**Hand-over note: load module for a research group's guided vehicle**

The group builds its own automated guided vehicles for logistics experiments. It needs the module in the middle: it lifts a load, weighs it, and feeds it on or off over powered rollers. They will build 20 a year in the university workshop and with local job shops.

**Loads and stations**
- 200 kg, on flat, stiff bases of 400 x 400 mm.
- Lift 150 mm at 4 mm/s, and stay up without power.
- Feed at both ends, at 0.08 m/s or more. The stations have driven rollers, 400 to 450 mm above the vehicle's mounting face.
- Report the weight to within 2 kg.
- With the power off, the load must not roll away on a 5% ramp or in a stop of 1 m/s².
- About 20 transfers a day, in a dry hall at 10 to 35 °C.

**Trailers**
- Couple and release on command at both ends. Pull is 150 N, and only with the lift down.

**Vehicle**
- At most 670 x 670 mm and 400 mm high when lowered. At most 50 kg.
- Two drive wheels need 200 x 85 mm of free room each, at the middle of the two sides that run along its travel. Each drive has four M8 on 80 x 40 mm, centred 170 mm from the middle.
- Four castors, each with four M8 on a 50 mm square, centred 215 mm from both centrelines.
- Supply is 24 V from two batteries, at most 8 A. Control is by CAN.
- The vehicle's stop button must cut all lift and feed motion, while the controller stays on and a trailer stays coupled.

**Money**
- Parts and outside work should stay under 3,000 euros a module. The students' assembly time is free, but they have only ordinary hand tools, and they will take it apart often.

**Design reasoning**

**What 200 kg asks of the module**

The load weighs 1,960 N. I allow 24.5 kg for all that rises with it, so the lift pushes 2,200 N before friction. The hard case is a feed that fails to halt: the whole load then stands on an end roller. With that roller 187.5 mm from the middle, the deck is tipped by 1,960 × 0.1875 = 368 N m. On the ramp the load pulls along the rollers with 98 N, and in the stop with 200 N.

**One screw in the middle, four rods around it**

A scissor lift is the usual answer. Lowered to 15 degrees, it needs 2,200 / tan 15° = 8.2 kN along the floor, and its pivots add friction to the weighing. Four synchronised screws push straight, but need four drives, or a belt between them. The price aim decides for one catalogue actuator: 2,500 N, 4 mm/s, 150 mm stroke. It turns 72 W into 10 W of lift, and its screw locks itself, so there is no brake.

The actuator only pushes. Four 20 mm rods on a 250 mm square keep the deck level. They run in bushes on a 4 mm middle plate, which stands on eight M10 columns. The height adds up from the nuts under the base: 13.4 to the base's top, 54 for the scale, 9 to the lower pin, 255 between pins, 12 to the deck, 6 of deck and 5 of roller. That is 354 mm.

**Short bushes that are cocked**

All four bushes stand at one height, so they take the tipping moment by cocking. The worst one sees about 120 N m, an estimate. Its two liners are 27 mm apart between centres, so each bears 120 / 0.027 = 4.4 kN. A ball bushing for a 20 mm shaft is rated for 1 to 2 kN. PTFE-lined plain bushes, 20 x 10 mm, see 22 MPa and carry it. Twenty transfers a day slide them only about 1.5 km a year.

Their price is drag. With the load 25 mm off centre and a friction of 0.08, it is 49 N m / 4 / 0.027 m × 8 liners × 0.08 = 290 N. The lift then needs 2,490 N, its full rating. So the rollers centre the load along the feed before it is lifted. Across the feed, the station has to place it.

**Weighing under the actuator**

Cells under the deck would need four bodies and more leads. One beam cell under the actuator's foot sees the push and little of the tipping. I find stock cells of this size only up to 100 kg, so we mill one from 42CrMo4, 130 x 30 x 22 mm, and bond four gauges to it. Its hinges are 6 mm thick and 50 mm apart. At 300 kg they bear 2,943 × 25 / 2 / (30 × 6² / 6) = 204 MPa, which gives about 2 mV/V.

The cell is held at one end and loaded at the other, with the actuator over its middle. The plates above and below are therefore bent at its seats. I estimate 350 to 500 MPa there at full load, too much for S355, so both are 5 mm wear steel. Solid blocks carry the force past the thin beams. A set screw under the live end stops overload.

Bush drag would spoil the reading. It adds on the way up and subtracts on the way down, so the weight is the mean of a short rise and a short fall, both clear of the rests described below.

**A deck with four long holes in it**

The deck is 6 mm S355, 606 mm square. Aluminium would save some 8 kg of its 12, but would bend three times as far. In steel, I estimate that the rollers sink up to 1.1 mm of their 5 mm of crown under an even load. Two welded angles stiffen the strip over the lift. The rod sockets run on as arms to the ends of the openings, and take the tipping moment past the narrow strips between them.

A full load on its way out tips the deck, and its nose dips by an estimated 7 to 11 mm. A feed therefore starts with the crowns 15 mm above the station's rollers. It halts with the nose over the first one, and goes on once the lift has sunk level.

**Driving and holding the load**

Motorised conveyor rollers would eat much of the 3,000 euros. Instead, each roller is an aluminium tube in rubber, 62 mm across, with a 37 mm spur gearmotor at its end. The motors sit on alternate sides. Rolling resistance of 50 N and a start at 0.2 m/s² ask 90 N, or 90 × 0.031 / 4 = 0.7 N m a roller, against 1.2 N m rated. With the load on two rollers it is 1.4 N m, inside their peak of 2. At 30 rpm the load moves at 97 mm/s.

The deck bends, so the bearings align themselves and an Oldham coupling keeps side force off the gearbox. There is no brake. The motors' friction and cogging, geared up to about 1.4 N m at each roller, and the rolling resistance should hold 230 N. This must be measured on the motors we buy.

That covers the ramp or the stop, but not both at once, 298 N. Posts before the load's ends would let it roll 20 mm or more, and then have to catch it. So a lowered load is kept from rolling at all: it also stands on two rests, 14 mm aluminium posts on the base, 130 mm to each side of the lift. They come up through the deck, level with the crowns. Rollers and scale give about 2 mm under 200 kg, the rests far less, so I estimate that these take at least half the weight. With a friction of 0.4 on their urethane pads, that holds 980 × 0.4 = 390 N. The posts may lean 2.5 mm, and then the deck props them. Around their holes the deck sees an estimated 60 MPa.

**Trailers**

A hook needs a latch and an actuator at each end; a magnet has no moving part. A plain holding electromagnet would let go if the battery fails, and a trailer could then run away on the ramp. So each end has a permanent magnet, 55 mm across and 36 mm deep, with a coil that cancels its field. It holds 400 N without current, 2.7 times the pull required, and lets go only when fed 0.5 A, with the motors at rest. The two weigh about 1 kg; the next size up would use up the lift's last 10 N. They ride on the deck, so the trailer is released before a lift. They also cling to any steel that they touch, so the vehicle halts 5 mm short of a station.

**Making twenty a year**

Nothing here pays for tooling. Plates, beams and motor brackets are laser-cut, and a few are folded. Bushes, hubs and stubs are turned. The cell, clevis, rod sockets and the deck's pockets are milled. Rods, ribs, rests and magnet brackets are sawn from stock. This asks for flat outlines and few set-ups. The carbon steel parts that we make are coated or plated, except the guide rods. Actuator, gearmotors, bearings, liners, magnets, sensors and connectors are bought.

**Wires to a moving deck**

The main board hangs under the deck, so the leads of roller motors, magnets and sensors are clipped to it and don't flex. Only three cables flex: supply, lift and load cell. They hang in loops of 56 mm radius, eight diameters of the thickest, between two clamps. An 8 A fuse sits by the inlet. The stop loop opens a relay and a transistor in series, which cut the five motors. The controller stays on, and a trailer stays coupled.

**Putting it together and taking it apart**

The deck is fitted out upside down, with rollers, drives, board and rods. The scale and actuator go on the base, then columns and middle plate. The deck is lowered into the bushes and pinned. The lift runs its stroke once, so that the middle plate finds its place, and then the columns' nuts are locked. The rests go in from above, through the deck, on shims that bring their pads level with the crowns of the empty, lowered deck. For service, the upper pin comes out by its clip, the moving clamp is opened, the three cables are unplugged, and the deck lifts off.

**Check against the brief**

- Size: met, 606 x 606 x 354 mm lowered, of 670 x 670 x 400.
- Mass: met by estimate. I allowed 37 kg, and the pieces add up nearer 43, of 50 allowed; to be weighed.
- 200 kg: to be tested. Centred within 25 mm, the load leaves the lift only 10 N of margin, and the bushes' friction is an estimate. Across the feed, centring is up to the station. At 70 mm off, the lift needs 3,000 N, its current limit. With all of it on one end roller I estimate up to 330 MPa at the openings' corners, about the yield of 355 at the edges of the hangers' screw holes, and a roller that sinks up to 8 mm, more than its crown. This stays open: the lift needs a stronger actuator, which could also carry a deck stiffened at its end rollers, and the group must confirm that its stations centre the load.
- Lift of 150 mm: met. 4 mm/s with the full load: to be tested, for the same thin margin. Staying up: met by the self-locking screw, with 2,200 N on an actuator rated for 2,500.
- Station height: met. The crowns reach 346 to 496 mm above the mounting face, and need 415 to 465 at the start of a feed.
- Feed speed: met, 97 mm/s against 80.
- Feeding at both ends: to be tested, since the lift must sink while the load overhangs and cocks the bushes. With its middle about 150 mm out, they drag with 294 / 0.027 × 2 × 0.08 = 1,740 N, against 2,200 N of weight. At a friction of 0.1 the deck would all but stick, and the bushes must then be longer.
- Weight within 2 kg: to be tested, since the drag that must cancel is far larger. Up and down, it may differ by 2 × 19.6 = 39 N.
- Holding the load: to be tested. With the lift down, the rests hold an estimated 390 N, more than ramp and stop together, 298 N. With the lift up, only the rollers hold the load. Their estimated 230 N covers ramp or stop, but not both at once, and a load could then roll off, so it may cross a ramp only with the lift down, which the group has yet to accept. Every feed runs at least 400 - 346 = 54 mm above the lowered crowns and clears the rests.
- Trailer pull: met straight out, on the magnets' rating of 400 N, which needs a flat steel plate on the trailer. To be tested in bends, where the trailer also pulls sideways. It couples by touch; release on command is to be tested once the magnets' circuit is drawn.
- Wheels, drives and castors: met. The wheel wells are 210 x 90 mm for 200 x 85, and the M8 holes lie on 80 x 40 at 170 and on 50 x 50 at 215.
- Supply: met, 3.6 + 4 × 0.64 + 0.2 = 6.4 A at most, of 8. CAN and stop: to be tested on the first board; so far the circuit is only outlined.
- Twenty transfers a day in the hall: to be tested for wear and, at 35 °C, for the actuator's heating. Fatigue of the plates at the cell's seats, some 5,000 loadings a year, has to be worked out before release.
- Hand tools: met for taking the deck off. Missed for the first build: liners, hubs and bearings need a press, so the workshop has to supply them pressed in.
- Cost: not costed, so the 3,000 euros aren't shown; quotes must be gathered and added up. One actuator, plain gearmotors and laser-cut plates serve it. The milled cell and deck work against it.

design.py (build123d, millimetres) builds the pieces and their assembly, and ends with product, the parts list, where each made piece names the folder of its shop programs. Its other words: bodies: what moves as one, the first standing still; joins: how the copies of a body hold; joints: a tree, each at 0 in the pose drawn; stops: copies that meet at the end of a range; cables: drawn only; order: each copy with the way it comes from, and how far; show: about six seconds of the product at work; part_of: the larger machine; carries: the load of its use; yearly: how many are made in a year; spec: the ratings, loads, sizes and flows of such a product; drives: what moves each axis; tools: tool points with their payload. Part 1 of 2:

FILE: design.py
"""Load-handling module of a small guided vehicle: a screw lift on a load cell carries a deck with four driven rollers."""

from math import copysign, cos, radians, sin, sqrt, tan

from build123d import *


# Shop standards
CLEAR = {3: 3.4, 4: 4.5, 5: 5.5, 6: 6.6, 8: 9, 10: 11}  # clearance holes, ISO 273 medium
PITCH = {2: 0.4, 3: 0.5, 4: 0.7, 5: 0.8, 6: 1, 8: 1.25, 10: 1.5}  # ISO metric coarse
SUNK = 2.24  # an ISO 10642 head, in thread diameters
LEAD = 0.5  # lead-in chamfer
BREAK = 0.3  # broken edge
REAM_STOCK = 0.2  # a reamed hole is drilled so much smaller
QUARTERS = [(1, 1), (-1, 1), (-1, -1), (1, -1)]
SIDES = (1, -1)

# Frame
NUT_AF, NUT_H = 16, 8.4  # ISO 4032 M10
FLANGE_NUT_AF, FLANGE_NUT_D, FLANGE_NUT_H = 15, 21.8, 10  # DIN 6923 M10
COLUMN_D, COLUMN_L = 10, 227
COLUMN_FAR, COLUMN_NEAR = 170, 105
COLUMNS = [(a * x, b * y) for x, y in ((COLUMN_FAR, COLUMN_NEAR), (COLUMN_NEAR, COLUMN_FAR)) for a, b in QUARTERS]
BASE_W, BASE_R, BASE_T = 600, 100, 5
WELL_W, WELL_R, WELL_LIP_R = 210, 15, 2  # wells for the vehicle's two drive wheels
WAIST = 420  # across the wells
DRIVE_BOLTS = [(a * 40, b * y) for y in (150, 190) for a, b in QUARTERS]  # M8, for the vehicle's two wheel drives
CASTOR_AT, CASTOR_SPAN = 215, 50  # four M8 for each of its castors
CASTOR_BOLTS = [(a * CASTOR_AT + c * CASTOR_SPAN / 2, b * CASTOR_AT + d * CASTOR_SPAN / 2) for a, b in QUARTERS for c, d in QUARTERS]
BASE_WINDOWS = [(235, 90, 330), (165, 70, 170)]  # x, length and width of two that run together; they save weight
MIDDLE_W, MIDDLE_R, MIDDLE_T = 400, 50, 4
MIDDLE_WINDOWS = [(0, 0, 180, 180), (145, 0, 60, 160), *[(0, a * 145, 160, 60) for a in SIDES]]  # x, y and sizes: for the lift, and to save weight
WINDOW_R = 15
BASE_Z = NUT_H
BASE_TOP = BASE_Z + BASE_T
MIDDLE_Z = BASE_Z + 205
MIDDLE_TOP = MIDDLE_Z + MIDDLE_T

# Guides. The whole tipping moment cocks the four short bushes, up to 120 N m each: they are plain, and their liners then bear 22 MPa.
GUIDE_SPAN = 250
GUIDES = [(a * GUIDE_SPAN / 2, b * GUIDE_SPAN / 2) for a, b in QUARTERS]
GUIDE_D, GUIDE_L = 20, 293
GUIDE_THREAD_L, GUIDE_SUNK, GUIDE_SEAT_PLAY = 15, 1.5, 0.05  # M6; the rod's end is let into the deck, which locates it
GUIDE_BUSH_D, GUIDE_BUSH_L, GUIDE_FLANGE_D, GUIDE_FLANGE_T = 32, 37, 54, 6
GUIDE_BUSH_PLAY, GUIDE_PCD = 0.02, 42  # in the middle plate's bore; four M4
GUIDE_SCREWS = [(a * GUIDE_PCD / sqrt(8), b * GUIDE_PCD / sqrt(8)) for a, b in QUARTERS]
LINER_D, LINER_L, LINER_GRIP, LINER_PLAY = 23, 10, 0.04, 0.06  # ISO 3547, PTFE-lined, one flush with each end of the H7 bore
SOCKET_D, SOCKET_L, SOCKET_FLANGE_T = 25, 22, 2
ARM_L, ARM_ROOT_R = 80, 9  # the socket runs on to the rollers' ends, and takes the tipping moment from the deck's side past the thin strip
ARM_SCREWS, ARM_THREAD_L = [(a * 7.5, along) for along in (20, 52, 66) for a in SIDES], 12  # M5

# Deck. A full load on its way out tips it on its guides, and the load's nose dips 7 to 11. So a feed starts with the crowns above the station's
# driven rollers, halts with the nose over the first of them, and ends once the lift has sunk level: the tail passes 5 over the plate.
HAND_OVER = 15  # how far above it starts
DECK_W, DECK_R, DECK_T = 606, 103, 6
DECK_Z = BASE_Z + 335
DECK_TOP = DECK_Z + DECK_T
SLOT_W, SLOT_L, SLOT_R, SLOT_RELIEF = 42, 412, 7, 5  # roller openings, relieved from below
POCKET_DEPTH, POCKET_R, POCKET_PLAY = 3, 3, 0.4  # seats of the magnet brackets and sensors
HOLLOW_X, HOLLOW_W, HOLLOW_L, HOLLOW_R = 246, 46, 360, 8.5  # as deep, under each end: they save weight
RIB_H, RIB_W, RIB_T = 20, 15, 3  # two stock angles flank the clevis, their flanges against the deck
RIB_L, RIB_X = 410, 10.3  # welded on, they let the rollers sink 0.7 to 1.1 of their 5 of crown under 200 kg
SENSOR_X, SENSOR_Y = 294, 55  # they look up at the deck's two ends, and see the load's nose and tail pass
SENSOR_W, SENSOR_L, SENSOR_T, SENSOR_EYE_AT, SENSOR_WINDOW_D = 12, 21, 3.5, 6, 8
SENSOR_SCREWS, SENSOR_HOLE_D, SENSOR_LEAD_ROOM = [(a * 4, 8) for a in SIDES], 2.2, 20
SENSOR_Z = DECK_Z + POCKET_DEPTH

# Rollers; distances along a roller count from its middle
ROLLER_PITCH, ROLLER_DROP = 125, 20
ROLLER_Z = DECK_Z - ROLLER_DROP
ROLLERS = [((k - 1.5) * ROLLER_PITCH, side) for k, side in enumerate((-1, 1, -1, 1))]  # x, and the side of the motor
ROLLER_ENDS = [(x, end) for x, side in ROLLERS for end in (side, -side)]
SHELL_D, SHELL_WALL, SHELL_L = 60, 3, 410
SHELL_SEAT_D, SHELL_MOUTH_D = 54.5, 54.8  # the hub passes the mouth freely
COVER_D, COVER_L = 62, 390
HANGER_D, HANGER_T = 53.5, 3.5
HANGER_L, HANGER_BOSS_D, DRIVE_HOLE_D, IDLE_HOLE_D = 23, 38, 21.5, 9
HANGER_RELIEF_D, HANGER_RELIEF_L = 26, 18  # clears the inner ring and the seal
HANGER_AT = SHELL_L / 2 - HANGER_L
LUG_L, LUG_T, LUG_R = 15.5, 5, 1  # the lug, cut from a round as wide as the hanger's rim, lies against the deck and bears 26 N m
LUG_SCREW_X, LUG_SCREW_AT = 8, 215  # M5
BEARING_BORE, BEARING_RING_D, BEARING_D, BEARING_W = 12, 15.5, 32, 14  # 2201-2RS: it aligns itself by 1.5 degrees, the full load tilts it by 0.6
BEARING_GRIP, BEARING_PLAY = 0.008, 0.02  # k5 on the stubs, H7 in the hangers
BEARING_FLOAT = 0.5  # the idle bearing slides in its hanger as the deck bends
HUB_T, HUB_GAP, HUB_BORE, HUB_FIT = 12, 2, 15, 0.09
HUB_AT = HANGER_AT - HUB_GAP - HUB_T
STUB_D, STUB_FIT = 8, 0.04  # the idle stub's end; s6 in the hub
STUB_SEAT_L = HUB_T + HUB_GAP
IDLE_STUB_L = 227 - HUB_AT

# Rests: a lowered load also stands on these two, and their friction keeps it from rolling
RESTS = [(0, a * 130) for a in SIDES]
REST_D, REST_HOLE_D, REST_THREAD_L = 14, 19, 12  # M6; the hole in the deck props a post that leans
REST_PAD_T, REST_SHIM_BORE, REST_SHIM_T = 3, 8, 1  # more or fewer shims bring the pads level with the crowns
REST_L = ROLLER_Z + COVER_D / 2 - REST_PAD_T - REST_SHIM_T - BASE_TOP

# Roller drive: a 37 mm spur gearmotor is screwed to its bracket. An Oldham coupling passes its torque, and no side force, to the stub.
COUPLING_D, COUPLING_L, COUPLING_AT = 14, 9, SHELL_L / 2
COUPLING_SCREWS = (270, 0)  # turns of its two M4 set screws, the first on the shaft's flat
DISC_D, DISC_L, DISC_GAP = 20, 8, 0.2  # the coupling's disc lies inside the hanger
TENON_W, TENON_H, TENON_PLAY = 3.9, 3, 0.1
DISC_AT = COUPLING_AT - DISC_GAP - DISC_L
DRIVE_STUB_L = DISC_AT - DISC_GAP + TENON_H - HUB_AT
BRACKET_AT, BRACKET_W, BRACKET_L, BRACKET_T = 221, 40, 43.5, 3
BEND_R = 2  # inside all folds
BRACKET_SCREWS = [(a * 15, along) for along in (10, 34) for a in SIDES]
BRACKET_HOLE_D = 12.3  # round the gearbox's boss
GEARBOX_D, GEARBOX_L, GEARBOX_OFFSET = 37, 25.5, 7
GEARBOX_HOLES = [(15.5 * cos(radians(a)), 15.5 * sin(radians(a)) - GEARBOX_OFFSET) for a in range(180, 540, 60)]  # M3 on 31
GEARBOX_SCREWS = GEARBOX_HOLES[:4]  # the two beside the boss stay empty
GEARBOX_BOSS_D, GEARBOX_BOSS_L, GEARBOX_SHAFT_D, FLAT_DEPTH = 12, 5.5, 6, 0.5
CAN_D, CAN_L, NECK_D, NECK_L = 28, 38, 26, 1.5
GEARBOX_AT = BRACKET_AT + BRACKET_T
GEARBOX_SHAFT_L = GEARBOX_AT - COUPLING_AT

# Trailer magnets: permanent, so that they hold without current; a coil cancels their field to let go
MAGNET_D, MAGNET_T, MAGNET_THREAD_L = 55, 36, 8  # M6 in the back
POLE_D, POLE_L = 26, 20
ANGLE_W, ANGLE_H, ANGLE_T, ANGLE_L = 25, 50, 5, 70  # stock angle
ANGLE_X, ANGLE_TOP = DECK_W / 2 - MAGNET_T - ANGLE_T, DECK_Z + POCKET_DEPTH
ANGLE_SCREWS = [(x, a * 30) for x in (9.5, 19.5) for a in SIDES]
MAGNET_DROP = ANGLE_T + 0.6 + MAGNET_D / 2  # clear of the screws' tips
MAGNET_LEAD_DROP, MAGNET_LEAD_HOLE_D = 10, 5

# Scale. No cell of this size is sold for 300 kg, so it is milled from steel: 204 MPa at its hinges then give 2 mV/V in a full bridge.
CELL_L, CELL_W, CELL_H = 130, 30, 22
CELL_PAD_L, CELL_WAIST_H = 20, 20.5
CELL_STEP_R = 7  # where the waist meets the ends
CELL_EYE_SPAN, CELL_EYE_D, CELL_SLIT = 50, 8.5, 5
CELL_SCREW_D, CELL_SCREW_X, CELL_SCREW_Y = 8, 57, 7.5  # toward the heel of each seat, which stays shut up to 4.3 kN
CELL_SCREWS = [(CELL_SCREW_X, a * CELL_SCREW_Y) for a in SIDES]  # of the fixed end; the live end's lie opposite
DOWEL_D, DOWEL_DEPTH, FIXED_DOWEL_L, LIVE_DOWEL_L = 4, 8, 28, 24  # ISO 2338 m6 in H7: they set the cell square to the base, and the plate to the cell
DOWELS, DOWEL_HOLE_L = [(49, a * 11) for a in SIDES], DOWEL_DEPTH + 2
GAUGE_L, GAUGE_W, GAUGE_T = 8, 6, 0.4  # one on each hinge, with its coat
TERMINAL_X, TERMINAL_L, TERMINAL_H, TERMINAL_T = 40, 8, 12, 0.8  # on the far side, where the bridge is wired to its cable
CELL_PAD_X = (CELL_L - CELL_PAD_L) / 2
FIXED_SPACER_T, LIVE_SPACER_T = 3, 4
STOP, STOP_D, STOP_L = (-CELL_PAD_X, 0), 6, 25  # the overload stop under the cell's live end
STOP_GAP = 1.5  # what cell and base give under 300 kg: on the vehicle, the stop is set to touch at that load, and locked
STOP_NUT_AF, STOP_NUT_H = 10, 3  # ISO 4035 M6
BEAM_L, BEAM_W, BEAM_T = 230, 40, 2.5
BAR_W, UPPER_BAR_L, LOWER_BAR_L = 25, 170, 210
BAR_X = (BEAM_L - BAR_W) / 2
BEAM_SCREW_Y = 8
BEAM_SCREWS = [(a * BAR_X, b * BEAM_SCREW_Y) for a, b in QUARTERS]
RING_D, SHORT_RING_H, TALL_RING_H = 10, 2.5, 5  # in the air gaps: they hold the beams and bars at their heights
FOOT_BLOCK_T = SHORT_RING_H + BEAM_T + TALL_RING_H  # fills the air under the cell, which the thin lower beam could not carry
HEAD_BLOCK_T = SHORT_RING_H + BEAM_T  # the same over the upper beam
PAD_D, PAD_T, PAD_R, PAD_Y = 68, 5, 4, 75
PADS = [(a * BAR_X, b * PAD_Y) for a, b in QUARTERS]
PLATE_T = 5
PLATE_WINDOW = (51, 0, 66, 110)  # x, y and sizes: the gear case swings free in it
SHEET_CORNER_R = 2
LOWER_BEAM_Z = BASE_TOP + FOOT_BLOCK_T
CELL_Z = LOWER_BEAM_Z + BEAM_T + FIXED_SPACER_T
CELL_AXIS_Z = CELL_Z + CELL_H / 2
UPPER_BEAM_Z = CELL_Z + CELL_H + LIVE_SPACER_T
PLATE_Z = UPPER_BEAM_Z + BEAM_T + HEAD_BLOCK_T
PLATE_TOP = PLATE_Z + PLATE_T

# Lift: a bought linear actuator, pinned at both ends
STROKE = 150
CASE_W, CASE_H, CASE_CORNER = 40, 34.2, 7.5
FOOT_GAP = 0.8  # the case hangs on its pin, and can lean 2.5 degrees as deck and scale give
MOTOR_X, MOTOR_D, MOTOR_L = 37, 38, 84
GASKET_T = 1
LID_T = 5
BOSS_X0, BOSS_X1, BOSS_H, BOSS_CORNER = 8.5, 20.5, 12.5, 3
BOSS_Y, BOSS_HUG_D = 12, 35.6  # inner faces
TUBE_D, TUBE_L, TUBE_LEAN = 35, 201, 22  # round toward the motor, with two leaning flats on the far side
CAP_T = 10
PIN_D, FOOT_PIN_H = 6, 9
CASE_Z = PLATE_TOP + FOOT_GAP
LID_Z = CASE_Z + CASE_H + GASKET_T
LID_TOP = LID_Z + LID_T
TUBE_Z = LID_TOP + GASKET_T
CAP_Z = TUBE_Z + TUBE_L
ROD_D, EYE_L, ROD_PLAY = 20, 16, 0.2
COLLAR_D, COLLAR_H = 23.6, 14
ROD_Z = CAP_Z - STROKE - COLLAR_H
ROD_L = CAP_Z + CAP_T + EYE_L - ROD_Z
CLEVIS_L, CLEVIS_T, CLEVIS_GAP, EAR_T = 44, 5, 20.4, 7
CLEVIS_SCREWS = [(a * 6, b * (CLEVIS_GAP + EAR_T) / 2) for a, b in QUARTERS]
CLEVIS_THREAD_L = 8
EAR_W, PIN_DROP = 20, 12
PIN_Z = DECK_Z - PIN_DROP
PIN_L, PIN_HEAD_D, PIN_HEAD_H, PIN_PLAY = 40, 10, 2, 0.06  # ISO 2341 B
CLIP_WIRE, CLIP_HOLE_D, CLIP_AT = 1.2, 1.6, 35.5
FOOT_L, FOOT_W, FOOT_H, FOOT_R, FOOT_SCREW_X, FOOT_PLAY = 26, 12, 14, 3.5, 8.5, 1
FOOT_HOLE_D, FOOT_POCKET_DEPTH = 6.2, FOOT_H + 0.5

# Main board, upright under the deck between two rod sockets
BOARD_L, BOARD_H, BOARD_T, BOARD_R, BOARD_HOLE_D = 170, 44, 1.6, 2, 3.2
BOARD_HOLES = [*[(a * 58, b * 17.5) for a, b in QUARTERS], (0, 17.5), (36, -17.5)]
CARRIER_X, CARRIER_DROP, CARRIER_T, CARRIER_FLANGE = -135, 27, 2, 20
CARRIER_SCREWS = [(along, 13) for along in (-60, 0, 60)]
STANDOFF_D, STANDOFF_L = 4.2, 6
CLINCH = {3: (4.2, 6.3, 1.5), 4: (5.4, 7.9, 2)}  # clinch nuts: hole, body, height
PH, XH, VH = (2, 3.9, 7.6, 4.8), (2.5, 4.9, 11.5, 6.1), (3.96, 3.9, 15.4, 8.5)  # JST families: pitch, width over the outer pins, depth, height
PLUG_OUT, VH_PIN_AT, VH_PIN_D = 3, 13.4, 1.7  # a plug stands so far out; the VH pins lie so far behind the mouth
LEAD_PLUGS = [(end * BOARD_L / 2, y, end * 90) for end in SIDES for y in (5, -5)]  # the roller motors': x, y and turn on the board
MAGNET_PLUGS = [(end * BOARD_L / 2, 15, end * 90) for end in SIDES]  # of another family, so that no motor can be plugged in past the stop relay
SENSOR_PLUGS = [(end * BOARD_L / 2, -15, end * 90) for end in SIDES]
SUPPLY_PLUG, LIFT_PLUG, CELL_PLUG = [(x, -BOARD_H / 2, 0) for x in (-28, 0, 24)]
SUPPLY_WAYS, LIFT_WAYS, CELL_WAYS = 6, 7, 5  # no two are alike

# Cable ways
INLET, FUSE, RISER = (-125, -55), (-125, -84), (-160, 55)  # on the middle plate; inlet and fuse look down into free room
INLET_D, INLET_L, INLET_FLANGE_D, INLET_FLANGE_T = 16, 12, 20, 2  # M16 panel socket
FUSE_D, FUSE_L, FUSE_CAP_D, FUSE_CAP_H = 12, 25, 15, 9  # M12 panel fuse holder
INLET_NUT_AF, FUSE_NUT_AF, PANEL_NUT_H, PANEL_PLAY = 19, 15, 3, 0.5
LOOP_HOLE, LOOP_HOLE_D, RISER_HOLE_D, BUSH_WALL, BUSH_LIP = (-132, 0), 50, 22, 2, 1.5  # the bushes let the plugs through
SUPPLY_CABLE, LIFT_CABLE, CELL_CABLE = CLAMPED = [(-11, 6), (0, 7), (11, 3.5)]  # y and diameter of the three that flex
CLAMP_L, CLAMP_H, CLAMP_T, CLAMP_SQUEEZE = 50, 9, 10, 0.4  # half of the clamp that holds them on each side of their loops
CLAMP_SCREWS = [a * 21 for a in SIDES]
CLAMP_X, TONGUE_DROP, TONGUE_W, TONGUE_END_H = -191, 66, 30, 14  # one clamp on the middle plate, one on the carrier's tongue
LOOP_R, LOOP_Z, ARCH_R = 56, 55, 25  # the loops roll at eight diameters and more
LOOP_X, MIDDLE_LEAD_Z = CARRIER_X + CARRIER_T + CLAMP_H, MIDDLE_TOP + CLAMP_H
CABLE_LIFT = 3.5  # a cable's middle over the plate that it is clipped to
DECK_LEAD_Z, BAR_TOP = DECK_Z - CABLE_LIFT, BASE_TOP + SHORT_RING_H + BEAM_T
LIFT_LANE, CELL_LANE = 34, 30  # over the middle plate, and beside the lower beam
LANE_X, LANE_Y, LANE_PITCH = -104, 277.5, 3  # four leads abreast under the deck
END_LANE = 285  # two go on along each end
LANES_X, LANES_Y = [[middle + (k - 1.5) * LANE_PITCH for k in range(4)] for middle in (LANE_X, LANE_Y)]
DECK_CLIPS = [  # x, y and turn
    *[(LANE_X, a * 185, 90) for a in SIDES], *[(a * x, a * LANE_Y, 0) for x in (GUIDE_SPAN / 2 + 15, -30) for a in SIDES],
    *[(a * END_LANE, a * 150, 90) for a in SIDES],
]

UP = (Align.CENTER, Align.CENTER, Align.MIN)
DOWN = (Align.CENTER, Align.CENTER, Align.MAX)


# Features and outlines that several pieces share


def rims(part, *circles):
    """The round edges about z of these (diameter, height)."""
    edges = part.edges().filter_by(GeomType.CIRCLE)
    return [e for e in edges for d, z in circles if abs(2 * e.radius - d) < 1e-3 and (e.arc_center - Vector(0, 0, z)).length < 1e-3]


def flats(plate):
    """A plate's underside and its top."""
    faces = plate.faces().sort_by(Axis.Z)
    return faces[0], faces[-1]


def sunk_hole(d, depth=None):
    CounterSinkHole(CLEAR[d] / 2, SUNK * d / 2, depth, counter_sink_angle=90)


def tapped_hole(d, depth):
    """Blind, drilled three pitches deeper than the thread."""
    Cylinder(d / 2, depth, align=DOWN, mode=Mode.SUBTRACT)
    Cylinder((d - PITCH[d]) / 2, depth + 3 * PITCH[d], align=DOWN, mode=Mode.SUBTRACT)


def underside(x=0, y=0, z=0):
    """A place on a face that looks down."""
    return Location((x, y, z), (180, 0, 0))


def opposite(*places):
    """These places, then the same turned half round the middle."""
    return [(end * x, end * y) for end in SIDES for x, y in places]


def polar(r, angle):
    return r * cos(radians(angle)), r * sin(radians(angle))


def case_outline():
    left, half = -TUBE_D / 2, CASE_W / 2
    with BuildSketch() as outline:
        with BuildLine():
            Polyline((MOTOR_X, half), (left + CASE_CORNER, half), (left, half - CASE_CORNER), (left, CASE_CORNER - half), (left + CASE_CORNER, -half), (MOTOR_X, -half))
            ThreePointArc((MOTOR_X, -half), (MOTOR_X + half, 0), (MOTOR_X, half))
        make_face()
    return outline.sketch


def tube_outline():
    r = TUBE_D / 2
    x, y = polar(r, 90 + TUBE_LEAN)
    corner = y - (r + x) * tan(radians(TUBE_LEAN))
    with BuildSketch() as outline:
        with BuildLine():
            Polyline((x, y), (-r, corner), (-r, -corner), (x, -y))
            ThreePointArc((x, -y), (r, 0), (x, y))
        make_face()
        fillet(outline.vertices().group_by(Axis.X)[0], 1)
    return outline.sketch


def fold(radius, t, length):
    """The section of a fold about x, from its start at (0, 0) up to a leg that ends at this height."""
    with BuildSketch() as section:
        with Locations((0, radius + t)):
            Circle(radius + t)
            Circle(radius, mode=Mode.SUBTRACT)
        Rectangle(radius + t, radius + t, align=Align.MIN, mode=Mode.INTERSECT)
        with Locations((radius, radius + t)):
            Rectangle(t, length - radius - t, align=Align.MIN)
    return section.sketch


def strip(length, width, t, holes, corner=SHEET_CORNER_R):
    """A flat strip with round corners and holes (x, y, diameter)."""
    with BuildPart() as part:
        with BuildSketch():
            RectangleRounded(length, width, corner)
            for x, y, d in holes:
                with Locations((x, y)):
                    Circle(d / 2, mode=Mode.SUBTRACT)
        extrude(amount=t)
    return part.part


def ring(outside, bore, height, edge=0):
    with BuildPart() as part:
        Cylinder(outside / 2, height, align=UP)
        Hole(bore / 2)
        if edge:
            chamfer(part.edges().filter_by(GeomType.CIRCLE), edge)
    return part.part


# Frame


def make_base_plate():
    with BuildSketch() as window:
        for x, length, width in BASE_WINDOWS:
            with Locations((x, 0)):
                Rectangle(length, width)
        fillet(window.vertices(), WINDOW_R)
    with BuildPart() as plate:
        with BuildSketch() as outline:
            RectangleRounded(BASE_W, BASE_W, BASE_R)
            with GridLocations(0, BASE_W, 1, 2):
                RectangleRounded(WELL_W, BASE_W - WAIST, WELL_R, mode=Mode.SUBTRACT)
            fillet([v for v in outline.vertices() if abs(v.X) <= WELL_W and abs(v.Y) > BASE_W / 2 - 1], WELL_LIP_R)
            with PolarLocations(0, 2):
                add(window.sketch, mode=Mode.SUBTRACT)
        extrude(amount=BASE_T)
        with Locations(*DRIVE_BOLTS, *CASTOR_BOLTS):
            Hole(CLEAR[8] / 2)
        chamfer([e for face in flats(plate) for e in face.edges()], BREAK)
        with Locations(*COLUMNS):
            Hole(CLEAR[COLUMN_D] / 2)
        with Locations(*BEAM_SCREWS):
            Hole(5 / 2)
        with Locations(*CELL_SCREWS):
            Hole(CLEAR[CELL_SCREW_D] / 2)
        with Locations(*DOWELS):
            Hole(DOWEL_D / 2)
        with Locations(STOP):
            Hole(STOP_D / 2)
        with Locations(*[underside(x, y) for x, y in RESTS]):
            sunk_hole(6)
    return plate.part


def make_middle_plate():
    with BuildPart() as plate:
        with BuildSketch():
            RectangleRounded(MIDDLE_W, MIDDLE_W, MIDDLE_R)
            for x, y, length, width in MIDDLE_WINDOWS:
                with Locations((x, y)):
                    RectangleRounded(length, width, WINDOW_R, mode=Mode.SUBTRACT)
        extrude(amount=MIDDLE_T)
        chamfer([e for face in flats(plate) for e in face.edges()], BREAK)
        with Locations(*COLUMNS):
            Hole(CLEAR[COLUMN_D] / 2)
        for place, d in ((LOOP_HOLE, LOOP_HOLE_D), (RISER, RISER_HOLE_D), (INLET, INLET_D + PANEL_PLAY), (FUSE, FUSE_D + PANEL_PLAY)):
            with Locations(place):
                Hole(d / 2)
        with Locations(*[(CLAMP_X, y) for y in CLAMP_SCREWS]):
            Hole(3 / 2)
        with Locations(*GUIDES):
            Hole(GUIDE_BUSH_D / 2)
            with Locations(*GUIDE_SCREWS):
                Hole(4 / 2)
        with Locations(*[underside(x, y) for x, y in GUIDES]):
            CounterSinkHole(GUIDE_BUSH_D / 2, GUIDE_BUSH_D / 2 + BREAK, MIDDLE_T, counter_sink_angle=90)
    return plate.part


def make_guide_bush():
    outside = GUIDE_BUSH_D - GUIDE_BUSH_PLAY
    with BuildPart() as bush:
        Cylinder(GUIDE_FLANGE_D / 2, GUIDE_FLANGE_T, align=UP)
        Cylinder(outside / 2, GUIDE_BUSH_L, align=UP)
        Hole(LINER_D / 2)
        chamfer(rims(bush, (GUIDE_FLANGE_D, 0), (LINER_D, 0), (outside, GUIDE_BUSH_L), (LINER_D, GUIDE_BUSH_L)), LEAD)
        with Locations(*[underside(x, y) for x, y in GUIDE_SCREWS]):
            sunk_hole(4, GUIDE_FLANGE_T)
    return bush.part


def make_guide_rod():
    with BuildPart() as rod:
        Cylinder(GUIDE_D / 2, GUIDE_L, align=UP)
        chamfer(rims(rod, (GUIDE_D, 0)), 2 * LEAD)
        chamfer(rims(rod, (GUIDE_D, GUIDE_L)), LEAD)
        with Locations((0, 0, GUIDE_L)):
            tapped_hole(6, GUIDE_THREAD_L)
    return rod.part


def make_rest_post():
    with BuildPart() as post:
        Cylinder(REST_D / 2, REST_L, align=UP)
        chamfer(rims(post, (REST_D, 0), (REST_D, REST_L)), BREAK)
        with Locations(underside()):
            tapped_hole(6, REST_THREAD_L)
    return post.part


def arm_outline():
    span = ARM_L - SOCKET_D / 2
    with BuildSketch() as outline:
        with Locations((span / 2, 0)):
            SlotCenterToCenter(span, SOCKET_D)
    return outline.sketch


def flange_outline():
    arm = arm_outline()
    with BuildSketch() as outline:
        Circle(GUIDE_FLANGE_D / 2)
        add(arm)
        fillet([v for v in outline.vertices() if 0 < v.X < GUIDE_FLANGE_D / 2], ARM_ROOT_R)
    return outline.sketch


def make_rod_socket():
    """Lies on its back; the arm runs along +x."""
    flange, arm = flange_outline(), arm_outline()
    with BuildPart() as socket:
        extrude(flange, SOCKET_FLANGE_T)
        extrude(arm, SOCKET_L)
        Hole(GUIDE_D / 2)
        chamfer(socket.edges().group_by(Axis.Z)[-1], LEAD)
        with Locations(*[underside(along, across) for across, along in ARM_SCREWS]):
            tapped_hole(5, ARM_THREAD_L)
    return socket.part


# Deck and rollers

DECK_POCKETS = {  # x, y, sizes and corner of the one at the +x end; the other lies opposite
    "seat of a magnet bracket": (ANGLE_X + ANGLE_W / 2, 0, ANGLE_W + 2 * POCKET_R, ANGLE_L + POCKET_PLAY, POCKET_R),
    "seat of a sensor": (SENSOR_X, SENSOR_Y - SENSOR_EYE_AT + (SENSOR_L + SENSOR_LEAD_ROOM) / 2,
                         SENSOR_W + POCKET_PLAY, SENSOR_L + SENSOR_LEAD_ROOM + 2 * POCKET_R, POCKET_R),
    "hollow": (HOLLOW_X, 0, HOLLOW_W, HOLLOW_L, HOLLOW_R),
}
DECK_SCREWS = {
    "hanger": [(x + a * LUG_SCREW_X, end * LUG_SCREW_AT) for x, end in ROLLER_ENDS for a in SIDES],
    "magnet": [(end * (ANGLE_X + x), y) for end in SIDES for x, y in ANGLE_SCREWS],
    "bracket": [(x + dx, side * (BRACKET_AT + along)) for x, side in ROLLERS for dx, along in BRACKET_SCREWS],
    "socket": [(x + across, y + copysign(along, y)) for x, y in GUIDES for across, along in ARM_SCREWS],
    "clevis": CLEVIS_SCREWS,
    "carrier": [(CARRIER_X + out, along) for along, out in CARRIER_SCREWS],
    "rod": GUIDES,
}
DECK_HOLES = {
    3: DECK_SCREWS["magnet"],
    4: DECK_SCREWS["bracket"] + DECK_SCREWS["clevis"] + DECK_SCREWS["carrier"],
    5: DECK_SCREWS["hanger"] + DECK_SCREWS["socket"],
    6: DECK_SCREWS["rod"],
}
SENSOR_WINDOWS = opposite((SENSOR_X, SENSOR_Y))
SENSOR_THREADS = [(end * (SENSOR_X + dx), end * (SENSOR_Y + dy)) for end in SIDES for dx, dy in SENSOR_SCREWS]


def make_deck():
    with BuildPart() as deck:
        with BuildSketch():
            RectangleRounded(DECK_W, DECK_W, DECK_R)
            with Locations(*[(x, 0) for x, _ in ROLLERS]):
                RectangleRounded(SLOT_W, SLOT_L, SLOT_R, mode=Mode.SUBTRACT)
        extrude(amount=DECK_T)
        chamfer([e for slot in deck.faces().sort_by(Axis.Z)[0].inner_wires() for e in slot.edges()], SLOT_RELIEF)
        with BuildSketch():
            for x, y, length, width, corner in DECK_POCKETS.values():
                with Locations(*opposite((x, y))):
                    RectangleRounded(length, width, corner)
        extrude(amount=POCKET_DEPTH, mode=Mode.SUBTRACT)
        with Locations(*SENSOR_WINDOWS):
            Hole(SENSOR_WINDOW_D / 2)
        with Locations(*RESTS):
            Hole(REST_HOLE_D / 2)
        below, top = flats(deck)
        pockets = [wire for wire in below.inner_wires() if wire.bounding_box().size.Y < SLOT_L]
        chamfer([e for edged in (top, below.outer_wire(), *pockets) for e in edged.edges()], BREAK)
        with Locations(*GUIDES):
            Hole((GUIDE_D + GUIDE_SEAT_PLAY) / 2, GUIDE_SUNK)
        for d, places in DECK_HOLES.items():
            with Locations(*[(x, y, DECK_T) for x, y in places]):
                sunk_hole(d, DECK_T)
        with Locations(*SENSOR_THREADS):
            Hole(2 / 2)
    return deck.part


def make_spine_rib():
    """From its heel, the flange runs along +x and the web hangs down."""
    with BuildPart() as rib:
        with BuildSketch(Plane.XZ):
            Rectangle(RIB_W, RIB_T, align=(Align.MIN, Align.MAX))
            Rectangle(RIB_T, RIB_H, align=(Align.MIN, Align.MAX))
        extrude(amount=RIB_L / 2, both=True)
    return rib.part


def make_roller_shell():
    with BuildPart() as shell:
        Cylinder(SHELL_D / 2, SHELL_L)
        Hole(SHELL_D / 2 - SHELL_WALL)
        with Locations(*[(0, 0, end * SHELL_L / 2) for end in SIDES]):
            Hole(SHELL_SEAT_D / 2, SHELL_L / 2 - HUB_AT)
        with Locations((0, 0, HANGER_AT), underside(z=-HANGER_AT)):
            Cylinder(SHELL_MOUTH_D / 2, HANGER_L, align=UP, mode=Mode.SUBTRACT)
            Cone(SHELL_SEAT_D / 2, SHELL_MOUTH_D / 2, HUB_GAP, align=DOWN, mode=Mode.SUBTRACT)
        chamfer(rims(shell, *[(d, end * SHELL_L / 2) for d in (SHELL_D, SHELL_MOUTH_D) for end in SIDES]), LEAD)
    return shell.part


def make_roller_cover():
    with BuildPart() as cover:
        Cylinder(COVER_D / 2, COVER_L)
        Hole(SHELL_D / 2)
    return cover.part


def make_roller_hub():
    with BuildPart() as hub:
        Cylinder((SHELL_SEAT_D + HUB_FIT) / 2, HUB_T, align=UP)
        Hole(HUB_BORE / 2)
        chamfer(rims(hub, (SHELL_SEAT_D + HUB_FIT, HUB_T), (HUB_BORE, HUB_T)), LEAD)
        chamfer(rims(hub, (SHELL_SEAT_D + HUB_FIT, 0)), BREAK)
    return hub.part


def cheeks():
    """What is milled away on both sides of a coupling's tenon, which runs along x and stands on z = 0."""
    half = TENON_W / 2
    with BuildPart() as waste:
        with BuildSketch(Plane.YZ):
            Polygon((half, 0), (COUPLING_D, 0), (COUPLING_D, TENON_H), (half - BREAK, TENON_H), (half, TENON_H - BREAK), align=None)
            mirror(about=Plane.YZ)
        extrude(amount=COUPLING_D, both=True)
    return waste.part


def stub(length):
    """A stub axle: its thick end is pressed into the hub, and the bearing's inner ring up to the step."""
    with BuildPart() as axle:
        Cylinder((HUB_BORE + STUB_FIT) / 2, STUB_SEAT_L, align=UP)
        Cylinder((BEARING_BORE + BEARING_GRIP) / 2, length, align=UP)
        chamfer(rims(axle, (HUB_BORE + STUB_FIT, 0), (BEARING_BORE + BEARING_GRIP, length)), LEAD)
    return axle.part


def make_drive_stub():
    blank, waste = stub(DRIVE_STUB_L), cheeks()
    with BuildPart() as axle:
        add(blank)
        with Locations((0, 0, DRIVE_STUB_L - TENON_H)):
            add(waste, mode=Mode.SUBTRACT)
    return axle.part


def make_idle_stub():
    blank = stub(STUB_SEAT_L + BEARING_W)
    with BuildPart() as axle:
        add(blank)
        Cylinder(STUB_D / 2, IDLE_STUB_L, align=UP)
        chamfer(rims(axle, (STUB_D, IDLE_STUB_L)), LEAD)
    return axle.part


def hanger(hole_d, seat_h):
    """Stands still in the roller's mouth and carries its bearing. The lug is what is left of a round as large as the rim."""
    with BuildPart() as part:
        Cylinder(HANGER_BOSS_D / 2, HANGER_L, align=UP)
        with Locations((0, 0, HANGER_L - HANGER_T)):
            Cylinder(HANGER_D / 2, HANGER_T + LUG_L, align=UP)
        with BuildSketch(Plane.YZ):
            with Locations((ROLLER_DROP - LUG_T / 2, HANGER_L)), GridLocations(HANGER_D + LUG_T, 0, 2, 1):
                RectangleRounded(HANGER_D, 2 * LUG_L, LUG_R, align=(Align.CENTER, Align.MIN))
        extrude(amount=HANGER_D, both=True, mode=Mode.SUBTRACT)
        Hole(hole_d / 2)
        Hole(HANGER_RELIEF_D / 2, HANGER_RELIEF_L)
        Hole((BEARING_D + BEARING_PLAY) / 2, seat_h)
        chamfer(rims(part, (HANGER_BOSS_D, 0), (HANGER_D, HANGER_L - HANGER_T), (BEARING_D + BEARING_PLAY, 0)), LEAD)
        with Locations(*[Location((a * LUG_SCREW_X, ROLLER_DROP, LUG_SCREW_AT - HANGER_AT), (-90, 0, 0)) for a in SIDES]):
            Hole(5 / 2, LUG_T)
    return part.part


def make_roller_hanger():
    """At the driven end: its bearing is bonded in, and locates the roller."""
    return hanger(DRIVE_HOLE_D, BEARING_W)


def make_idle_hanger():
    return hanger(IDLE_HOLE_D, BEARING_W + BEARING_FLOAT)


def set_screw_place(turn, radius):
    """On the coupling, looking outward."""
    return Rot(0, 0, turn) * Location((radius, 0, COUPLING_L / 2), (0, 90, 0))


def make_coupling():
    """The hub on the motor's shaft; its tenon runs along y, under z = 0."""
    waste = cheeks()
    with BuildPart() as coupling:
        with Locations((0, 0, COUPLING_L)):
            Cylinder(COUPLING_D / 2, COUPLING_L + TENON_H, align=DOWN)
        Hole(GEARBOX_SHAFT_D / 2)
        chamfer(rims(coupling, (COUPLING_D, -TENON_H), (COUPLING_D, COUPLING_L), (GEARBOX_SHAFT_D, COUPLING_L)), BREAK)
        with Locations(Rot(0, 0, 90) * underside()):
            add(waste, mode=Mode.SUBTRACT)
        with Locations(*[set_screw_place(turn, 0) for turn in COUPLING_SCREWS]):
            Cylinder(4 / 2, COUPLING_D, align=UP, mode=Mode.SUBTRACT)
    return coupling.part


def make_coupling_disc():
    """Slides on the stub's tenon one way, and on the coupling's the other."""
    with BuildPart() as disc:
        Cylinder(DISC_D / 2, DISC_L, align=UP)
        chamfer(rims(disc, (DISC_D, 0), (DISC_D, DISC_L)), BREAK)
        Box(DISC_D, TENON_W + TENON_PLAY, TENON_H, align=UP, mode=Mode.SUBTRACT)
        with Locations((0, 0, DISC_L)):
            Box(TENON_W + TENON_PLAY, DISC_D, TENON_H, align=DOWN, mode=Mode.SUBTRACT)
    return disc.part


def make_motor_bracket():
    fold_y = ROLLER_DROP - BRACKET_T - BEND_R
    with BuildPart() as bracket:
        with BuildSketch():
            with Locations((0, -GEARBOX_OFFSET)):
                Circle(BRACKET_W / 2)
                Rectangle(BRACKET_W, fold_y + GEARBOX_OFFSET, align=(Align.CENTER, Align.MIN))
            Circle(BRACKET_HOLE_D / 2, mode=Mode.SUBTRACT)
        extrude(amount=BRACKET_T)
        extrude(Plane.YZ * Pos(fold_y, 0) * fold(BEND_R, BRACKET_T, BRACKET_L), BRACKET_W / 2, both=True)
        with Locations(*[underside(x, y) for x, y in GEARBOX_SCREWS]):
            sunk_hole(3, BRACKET_T)
        with Locations(*[Location((x, ROLLER_DROP, z), (-90, 0, 0)) for x, z in BRACKET_SCREWS]):
            Hole(4 / 2, BRACKET_T)
    return bracket.part


def make_magnet_bracket():
    """From its outer corner, the flange runs along +x and the back hangs down."""
    with BuildPart() as bracket:
        with BuildSketch(Plane.XZ):
            Rectangle(ANGLE_W, ANGLE_T, align=(Align.MIN, Align.MAX))
            Rectangle(ANGLE_T, ANGLE_H, align=(Align.MIN, Align.MAX))
        extrude(amount=ANGLE_L / 2, both=True)
        with Locations(*ANGLE_SCREWS):
            Hole(3 / 2, ANGLE_T)
        with Locations(Location((0, 0, -MAGNET_DROP), (0, -90, 0))):
            sunk_hole(6, ANGLE_T)
            with Locations((MAGNET_DROP - MAGNET_LEAD_DROP, 0)):
                Hole(MAGNET_LEAD_HOLE_D / 2, ANGLE_T)
    return bracket.part


def make_clevis():
    """Lies on its back, ears up."""
    with BuildPart() as clevis:
        Box(EAR_W, CLEVIS_L, CLEVIS_T, align=UP)
        with BuildSketch(*[Plane.XZ.offset(a * (CLEVIS_GAP + EAR_T) / 2) for a in SIDES]):
            Rectangle(EAR_W, PIN_DROP, align=(Align.CENTER, Align.MIN))
            with Locations((0, PIN_DROP)):
                Circle(EAR_W / 2)
                Circle(PIN_D / 2, mode=Mode.SUBTRACT)
        extrude(amount=EAR_T / 2, both=True)
        with Locations(*[underside(x, y) for x, y in CLEVIS_SCREWS]):
            tapped_hole(4, CLEVIS_THREAD_L)
    return clevis.part


def carrier_web(top):
    """The carrier's upright part as far as this height, with the tongue for the cable clamp."""
    with BuildSketch() as web:
        with Locations((0, -BOARD_H / 2)):
            Rectangle(BOARD_L, top + BOARD_H / 2, align=(Align.CENTER, Align.MIN))
        Rectangle(TONGUE_W, TONGUE_DROP, align=(Align.CENTER, Align.MAX))
        with Locations((0, -TONGUE_DROP)):
            Rectangle(CLAMP_L + 2 * SHEET_CORNER_R, TONGUE_END_H)
        fillet([v for v in web.vertices() if v.Y < 0], SHEET_CORNER_R)
    return web.sketch


def make_board_carrier():
    fold_y = CARRIER_DROP - CARRIER_T - BEND_R
    web = carrier_web(fold_y)
    with BuildPart() as carrier:
        extrude(web, CARRIER_T)
        with Locations(*BOARD_HOLES):
            Hole(STANDOFF_D / 2)
        with Locations(*[(x, -TONGUE_DROP) for x in CLAMP_SCREWS]):
            Hole(CLINCH[3][0] / 2)
        extrude(Plane.YZ * Pos(fold_y, 0) * fold(BEND_R, CARRIER_T, CARRIER_FLANGE), BOARD_L / 2, both=True)
        with Locations(*[Location((x, CARRIER_DROP, z), (-90, 0, 0)) for x, z in CARRIER_SCREWS]):
            Hole(CLINCH[4][0] / 2, CARRIER_T)
    return carrier.part


def make_cable_clamp():
    """Half of a clamp: it parts on y = 0, and the cables run along z."""
    with BuildPart() as clamp:
        with BuildSketch():
            Rectangle(CLAMP_L, CLAMP_H, align=(Align.CENTER, Align.MAX))
            for x, d in CLAMPED:
                with Locations((x, 0)):
                    Circle((d - CLAMP_SQUEEZE) / 2, mode=Mode.SUBTRACT)
        extrude(amount=CLAMP_T / 2, both=True)
        with Locations(*[Location((x, 0, 0), (90, 0, 0)) for x in CLAMP_SCREWS]):
            Hole(CLEAR[3] / 2)
    return clamp.part


def make_main_board():
    with BuildPart() as board:
        with BuildSketch():
            RectangleRounded(BOARD_L, BOARD_H, BOARD_R)
            with Locations(*BOARD_HOLES):
                Circle(BOARD_HOLE_D / 2, mode=Mode.SUBTRACT)
            for (x, y, _), ways in ((SUPPLY_PLUG, SUPPLY_WAYS), (LIFT_PLUG, LIFT_WAYS)):
                with Locations((x, y + VH_PIN_AT)), GridLocations(VH[0], 0, ways, 1):
                    Circle(VH_PIN_D / 2, mode=Mode.SUBTRACT)
        extrude(amount=BOARD_T)
    return board.part


# Scale


def make_load_cell():
    """Lies on its side: y is up once it is fitted, and +x is the fixed end."""
    step = (CELL_H - CELL_WAIST_H) / 2
    run_out = sqrt(step * (2 * CELL_STEP_R - step))
    with BuildPart() as cell:
        with BuildSketch():
            Rectangle(CELL_L, CELL_H)
            with GridLocations(0, CELL_WAIST_H + 2 * CELL_STEP_R, 1, 2):
                SlotCenterToCenter(CELL_L - 2 * (CELL_PAD_L + run_out), 2 * CELL_STEP_R, mode=Mode.SUBTRACT)
            Rectangle(CELL_EYE_SPAN, CELL_SLIT, mode=Mode.SUBTRACT)
            with GridLocations(CELL_EYE_SPAN, 0, 2, 1):
                Circle(CELL_EYE_D / 2, mode=Mode.SUBTRACT)
        extrude(amount=CELL_W / 2, both=True)
        with PolarLocations(0, 2), Locations(Location((0, -CELL_H / 2), (90, 0, 0))):
            with Locations(*CELL_SCREWS):
                Hole(CELL_SCREW_D / 2)
            with Locations(*DOWELS):
                Hole(DOWEL_D / 2, DOWEL_HOLE_L)
    return cell.part


SEAT_HOLES = [*[(x, y, CLEAR[CELL_SCREW_D]) for x, y in CELL_SCREWS], *[(x, y, CLEAR[DOWEL_D]) for x, y in DOWELS]]  # in all that lies between cell and plate
BLOCK_HOLES = [(x - CELL_PAD_X, y, d) for x, y, d in SEAT_HOLES]


def cell_block(t):
    """As large as an end of the load cell; the screws lie toward +x."""
    return strip(CELL_PAD_L, CELL_W, t, BLOCK_HOLES)


def make_foot_block():
    return cell_block(FOOT_BLOCK_T)


def make_fixed_spacer():
    return cell_block(FIXED_SPACER_T)


def make_live_spacer():
    return cell_block(LIVE_SPACER_T)


def make_head_block():
    return cell_block(HEAD_BLOCK_T)


def make_scale_beam():
    return strip(BEAM_L, BEAM_W, BEAM_T, [*[(x, y, CLEAR[5]) for x, y in BEAM_SCREWS], *SEAT_HOLES, (*STOP, CLEAR[8])])


def make_lower_bar():
    return strip(BAR_W, LOWER_BAR_L, BEAM_T, [(0, a * BEAM_SCREW_Y, CLEAR[5]) for a in SIDES])


def make_upper_bar():
    return strip(BAR_W, UPPER_BAR_L, BEAM_T, [(0, a * y, CLEAR[5]) for y in (BEAM_SCREW_Y, PAD_Y) for a in SIDES])


def make_short_ring():
    return ring(RING_D, CLEAR[5], SHORT_RING_H)


def make_tall_ring():
    return ring(RING_D, CLEAR[5], TALL_RING_H)


def make_corner_pad():
    """Its rounded side is +z."""
    with BuildPart() as pad:
        Cylinder(PAD_D / 2, PAD_T, align=UP)
        fillet(rims(pad, (PAD_D, PAD_T)), PAD_R)
        Hole(CLEAR[5] / 2)
    return pad.part


def make_actuator_plate():
    with BuildPart() as plate:
        with BuildSketch():
            RectangleRounded(BEAM_L, UPPER_BAR_L, SHEET_CORNER_R)
            with Locations(PLATE_WINDOW[:2]):
                RectangleRounded(*PLATE_WINDOW[2:], WINDOW_R, mode=Mode.SUBTRACT)
        extrude(amount=PLATE_T)
        with Locations(*BEAM_SCREWS, *PADS):
            Hole(5 / 2)
        with Locations(*[(-x, y) for x, y in CELL_SCREWS]):
            Hole(CLEAR[CELL_SCREW_D] / 2)
        with Locations(*[(-x, y) for x, y in DOWELS]):
            Hole(DOWEL_D / 2)
        with Locations(*[underside(a * FOOT_SCREW_X) for a in SIDES]):
            sunk_hole(4)
    return plate.part


def make_foot_lug():
    with BuildPart() as lug:
        with BuildSketch():
            RectangleRounded(FOOT_L, FOOT_W, FOOT_R)
        extrude(amount=FOOT_H)
        chamfer(lug.edges().group_by(Axis.Z)[-1], LEAD)
        with GridLocations(2 * FOOT_SCREW_X, 0, 2, 1):
            Hole(4 / 2)
        with Locations(Location((0, 0, FOOT_PIN_H), (90, 0, 0))):
            Hole(FOOT_HOLE_D / 2)
    return lug.part


# The outside of the bought actuator


def make_gear_case():
    with BuildPart() as case:
        extrude(case_outline(), CASE_H)
        with BuildSketch():
            RectangleRounded(FOOT_L + FOOT_PLAY, FOOT_W + FOOT_PLAY, FOOT_R)
        extrude(amount=FOOT_POCKET_DEPTH, mode=Mode.SUBTRACT)
        with Locations(Location((0, 0, FOOT_PIN_H - FOOT_GAP), (90, 0, 0))):
            Hole(PIN_D / 2)
    return case.part


def lid_bosses():
    half = CASE_W / 2
    with BuildSketch() as bosses:
        Polygon((BOSS_X0, BOSS_Y), (BOSS_X1, BOSS_Y), (BOSS_X1, half), (BOSS_X0 + BOSS_CORNER, half), (BOSS_X0, half - BOSS_CORNER), align=None)
        Circle(BOSS_HUG_D / 2, mode=Mode.SUBTRACT)
        mirror(about=Plane.XZ)
    return bosses.sketch


def make_gear_lid():
    with BuildPart() as lid:
        extrude(case_outline(), LID_T)
        extrude(lid_bosses(), LID_T + BOSS_H, dir=(0, 0, 1))
    return lid.part


def gasket(outline):
    with BuildPart() as part:
        extrude(outline, GASKET_T)
    return part.part


def make_lift_motor():
    with BuildPart() as motor:
        Cylinder(MOTOR_D / 2, MOTOR_L, align=UP)
        Cylinder(3, MOTOR_L + 2, align=UP)  # rear bearing
    return motor.part


def make_lift_tube():
    with BuildPart() as tube:
        extrude(tube_outline(), TUBE_L)
        with Locations((0, 0, TUBE_L)):
            Hole((COLLAR_D + ROD_PLAY) / 2, STROKE + COLLAR_H)
    return tube.part


def make_tube_cap():
    with BuildPart() as cap:
        extrude(tube_outline(), CAP_T)
        Hole((ROD_D + ROD_PLAY) / 2)
    return cap.part


def make_lift_rod():
    with BuildPart() as rod:
        Cylinder(ROD_D / 2, ROD_L, align=UP)
        Cylinder(COLLAR_D / 2, COLLAR_H, align=UP)
        chamfer(rims(rod, (ROD_D, ROD_L)), 2 * LEAD)
        with Locations(Location((0, 0, PIN_Z - ROD_Z), (90, 0, 0))):
            Hole(PIN_D / 2)
    return rod.part


# Other bought parts


def hex_socket(af, z, depth):
    with BuildSketch(Plane.XY.offset(z)) as key:
        RegularPolygon(af / 2, 6, major_radius=False)
    extrude(key.sketch, -depth, mode=Mode.SUBTRACT)

def sunk_screw(d, length):
    """ISO 10642"""
    head = SUNK * d / 2
    with BuildPart() as screw:
        Cylinder(d / 2, length, align=DOWN)
        chamfer(rims(screw, (d, -length)), d / 10)
        Cone(d / 2, head, head - d / 2, align=DOWN)
        hex_socket({3: 2, 4: 2.5, 5: 3, 6: 4}[d], 0, 0.44 * d)
    return screw.part


def cap_screw(d, length):
    """ISO 4762"""
    head, key = {2: (3.8, 1.5), 3: (5.5, 2.5), 5: (8.5, 4)}[d]
    with BuildPart() as screw:
        Cylinder(d / 2, length, align=DOWN)
        Cylinder(head / 2, d, align=UP)
        chamfer(rims(screw, (d, -length), (head, d)), d / 10)
        hex_socket(key, d, 0.55 * d)
    return screw.part


def button_screw(d, length):
    """ISO 7380"""
    head, key = {3: (5.7, 2), 8: (14, 5)}[d]
    with BuildPart() as screw:
        Cylinder(head / 2, 0.55 * d, align=UP)
        fillet(rims(screw, (head, 0.55 * d)), 0.45 * d)
        Cylinder(d / 2, length, align=DOWN)
        hex_socket(key, 0.55 * d, 0.35 * d)
    return screw.part


def set_screw(d, length):
    """ISO 4026"""
    with BuildPart() as screw:
        Cylinder(d / 2, length, align=DOWN)
        chamfer(rims(screw, (d, -length)), 0.12 * d)
        hex_socket(d / 2, 0, 0.5 * d)
    return screw.part


def pin(d, length, edge):
    with BuildPart() as part:
        Cylinder(d / 2, length, align=UP)
        chamfer(part.edges().filter_by(GeomType.CIRCLE), edge)
    return part.part


def make_column():
    with BuildPart() as column:
        Cylinder(COLUMN_D / 2, COLUMN_L, align=DOWN)
        chamfer(column.edges().filter_by(GeomType.CIRCLE), 0.6)
    return column.part


def hex_nut(d, af, height, flange_d=0):
    with BuildPart() as nut:
        Cylinder(0.6 * af, height, align=UP)
        chamfer(nut.edges().filter_by(GeomType.CIRCLE), 0.1 * af * min(1, height / af * 2))
        with BuildSketch():
            RegularPolygon(af / 2, 6, major_radius=False)
        extrude(amount=height, mode=Mode.INTERSECT)
        if flange_d:
            with BuildSketch(Plane.XZ):
                Polygon((0, 0), (flange_d / 2, 0), (flange_d / 2, 1.5), (0.45 * af, 3), (0, 3), align=None)
            revolve(axis=Axis.Z)
        Hole(d / 2)
    return nut.part


def clinch_nut(d):
    hole, body, height = CLINCH[d]
    with BuildPart() as nut:
        Cylinder(body / 2, height, align=UP)
        Cylinder(hole / 2, 0.9, align=DOWN)
        Hole(d / 2)
    return nut.part


def patch(length, width, t):
    """Is bonded on z = 0."""
    with BuildPart() as part:
        Box(length, width, t, align=UP)
    return part.part


def make_gearmotor():
    """The output's axis is z, the face lies on z = 0, and the motor is toward +z."""
    with BuildPart() as motor:
        with Locations((0, -GEARBOX_OFFSET)):
            Cylinder(GEARBOX_D / 2, GEARBOX_L, align=UP)
            for d, length in ((NECK_D, NECK_L), (10, CAN_L + 2), (2, CAN_L + 10)):  # neck, rear bearing, rear shaft
                Cylinder(d / 2, GEARBOX_L + length, align=UP)
        with Locations((0, -GEARBOX_OFFSET, GEARBOX_L + NECK_L)):
            Cylinder(CAN_D / 2, CAN_L - NECK_L, align=UP)
        Cylinder(GEARBOX_BOSS_D / 2, GEARBOX_BOSS_L, align=DOWN)
        Hole(GEARBOX_SHAFT_D / 2 + 0.03, GEARBOX_BOSS_L)
        with Locations(*GEARBOX_HOLES):
            Hole(3 / 2, 6)
    return motor.part


def make_gearmotor_shaft():
    with BuildPart() as shaft:
        with Locations((0, 0, GEARBOX_BOSS_L)):
            Cylinder(GEARBOX_SHAFT_D / 2, GEARBOX_BOSS_L + GEARBOX_SHAFT_L, align=DOWN)
        chamfer(rims(shaft, (GEARBOX_SHAFT_D, -GEARBOX_SHAFT_L)), BREAK)
        with Locations((0, FLAT_DEPTH - GEARBOX_SHAFT_D / 2, -GEARBOX_BOSS_L - 1)):
            Box(GEARBOX_SHAFT_D, GEARBOX_SHAFT_D, GEARBOX_SHAFT_L, align=(Align.CENTER, Align.MAX, Align.MAX), mode=Mode.SUBTRACT)
    return shaft.part


def make_magnet_core():
    """The middle pole; it looks along +x."""
    with BuildPart() as core:
        with Locations(Location((MAGNET_T, 0, 0), (0, 90, 0))):
            Cylinder(POLE_D / 2, POLE_L, align=DOWN)
    return core.part


def make_magnet():
    core = make_magnet_core()
    with BuildPart() as magnet:
        with Locations(Rot(0, 90, 0)):
            Cylinder(MAGNET_D / 2, MAGNET_T, align=UP)
        add(core, mode=Mode.SUBTRACT)
        with Locations(Rot(0, -90, 0)):
            Hole(6 / 2, MAGNET_THREAD_L)
    return magnet.part


def make_clevis_pin():
    with BuildPart() as pin:
        Cylinder(PIN_HEAD_D / 2, PIN_HEAD_H, align=DOWN)
        Cylinder((PIN_D - PIN_PLAY) / 2, PIN_L, align=UP)
        chamfer(rims(pin, (PIN_D - PIN_PLAY, PIN_L)), LEAD)
        with Locations(Location((0, 0, CLIP_AT), (90, 0, 0))):
            Hole(CLIP_HOLE_D / 2)
    return pin.part


def make_r_clip():
    """The straight leg is on y; the waist of the other lies behind the pin."""
    with BuildPart() as clip:
        with BuildLine() as wire:
            FilletPolyline((0, -7), (0, 6.2), (-5.8, 6.2), (-5.8, 0.5), (-1.9, -4.6), (-5.5, -7.2), radius=2.4)
        with BuildSketch(Plane((0, -7, 0), z_dir=(0, 1, 0))):
            Circle(CLIP_WIRE / 2)
        sweep(path=wire.line)
    return clip.part


def plug(family, ways):
    """The mouth of its socket is on y = 0, and its wires leave toward -y. The rib keys it."""
    pitch, over, depth, height = family
    with BuildPart() as part:
        with Locations((0, -PLUG_OUT, 1)):
            Box((ways - 1) * pitch + over - 1.6, PLUG_OUT + depth / 2, height - 2, align=(Align.CENTER, Align.MIN, Align.MIN))
            Box(1.5, PLUG_OUT + depth / 2, height - 1, align=(Align.CENTER, Align.MIN, Align.MIN))
    return part.part


def socket(family, ways):
    pitch, over, depth, height = family
    mate = plug(family, ways)
    with BuildPart() as part:
        Box((ways - 1) * pitch + over, depth, height, align=(Align.CENTER, Align.MIN, Align.MIN))
        add(mate, mode=Mode.SUBTRACT)
    return part.part


def make_inlet():
    with BuildPart() as inlet:
        Cylinder(INLET_FLANGE_D / 2, INLET_FLANGE_T, align=DOWN)
        Cylinder(INLET_D / 2, INLET_L, align=UP)
        with Locations((0, 0, -INLET_FLANGE_T)):
            Hole(6, 9)  # mouth for the vehicle's plug
            with Locations((6, 0)):
                Box(2, 2, 9, align=UP)  # key
    return inlet.part


def make_fuse_holder():
    with BuildPart() as holder:
        Cylinder(FUSE_CAP_D / 2, FUSE_CAP_H, align=DOWN)
        fillet(rims(holder, (FUSE_CAP_D, -FUSE_CAP_H)), 1)
        Cylinder(FUSE_D / 2, FUSE_L, align=UP)
    return holder.part


def make_load_sensor():
    """Its eye is at the origin and looks up; its lead leaves toward +y."""
    with BuildPart() as sensor:
        with Locations((0, -SENSOR_EYE_AT)):
            Box(SENSOR_W, SENSOR_L, SENSOR_T, align=(Align.CENTER, Align.MIN, Align.MAX))
        with Locations(*SENSOR_SCREWS):
            Hole(SENSOR_HOLE_D / 2)
    return sensor.part


def cable_bush(d):
    with BuildPart() as bush:
        Cylinder(d / 2, MIDDLE_T, align=DOWN)
        Cylinder(d / 2 + BUSH_WALL, BUSH_LIP, align=UP)
        Hole(d / 2 - BUSH_WALL)
        fillet(rims(bush, (d - 2 * BUSH_WALL, BUSH_LIP)), 1)
    return bush.part


def make_cable_clip():
    """Sticks on z = 0; the cables run along x."""
    with BuildPart() as clip:
        with BuildSketch(Plane.YZ):
            with Locations((0, CABLE_LIFT - 0.2)):
                RectangleRounded(14, 2 * (CABLE_LIFT - 0.2), 1)
            with Locations((0, CABLE_LIFT)):
                RectangleRounded(12, 4, 1, mode=Mode.SUBTRACT)
        extrude(amount=4, both=True)
    return clip.part


# Places


def roller_end(x, end, along=0):
    """On a roller's axis, so far toward one end: z looks out along the axis, y is up."""
    return Plane((x, end * along, ROLLER_Z), x_dir=(-end, 0, 0), z_dir=(0, end, 0)).location


def magnet_place(end, out=0, drop=0):
    return Rot(0, 0, 90 - 90 * end) * Pos(ANGLE_X + out, 0, ANGLE_TOP - drop)


def socket_place(x, y):
    """Under the deck, the arm toward its nearer side."""
    return Plane((x, y, DECK_Z), x_dir=(0, y, 0), z_dir=(0, 0, -1)).location


GAUGES = [(a * CELL_EYE_SPAN / 2, face) for a in SIDES for face in SIDES]  # x, and the face: up or down
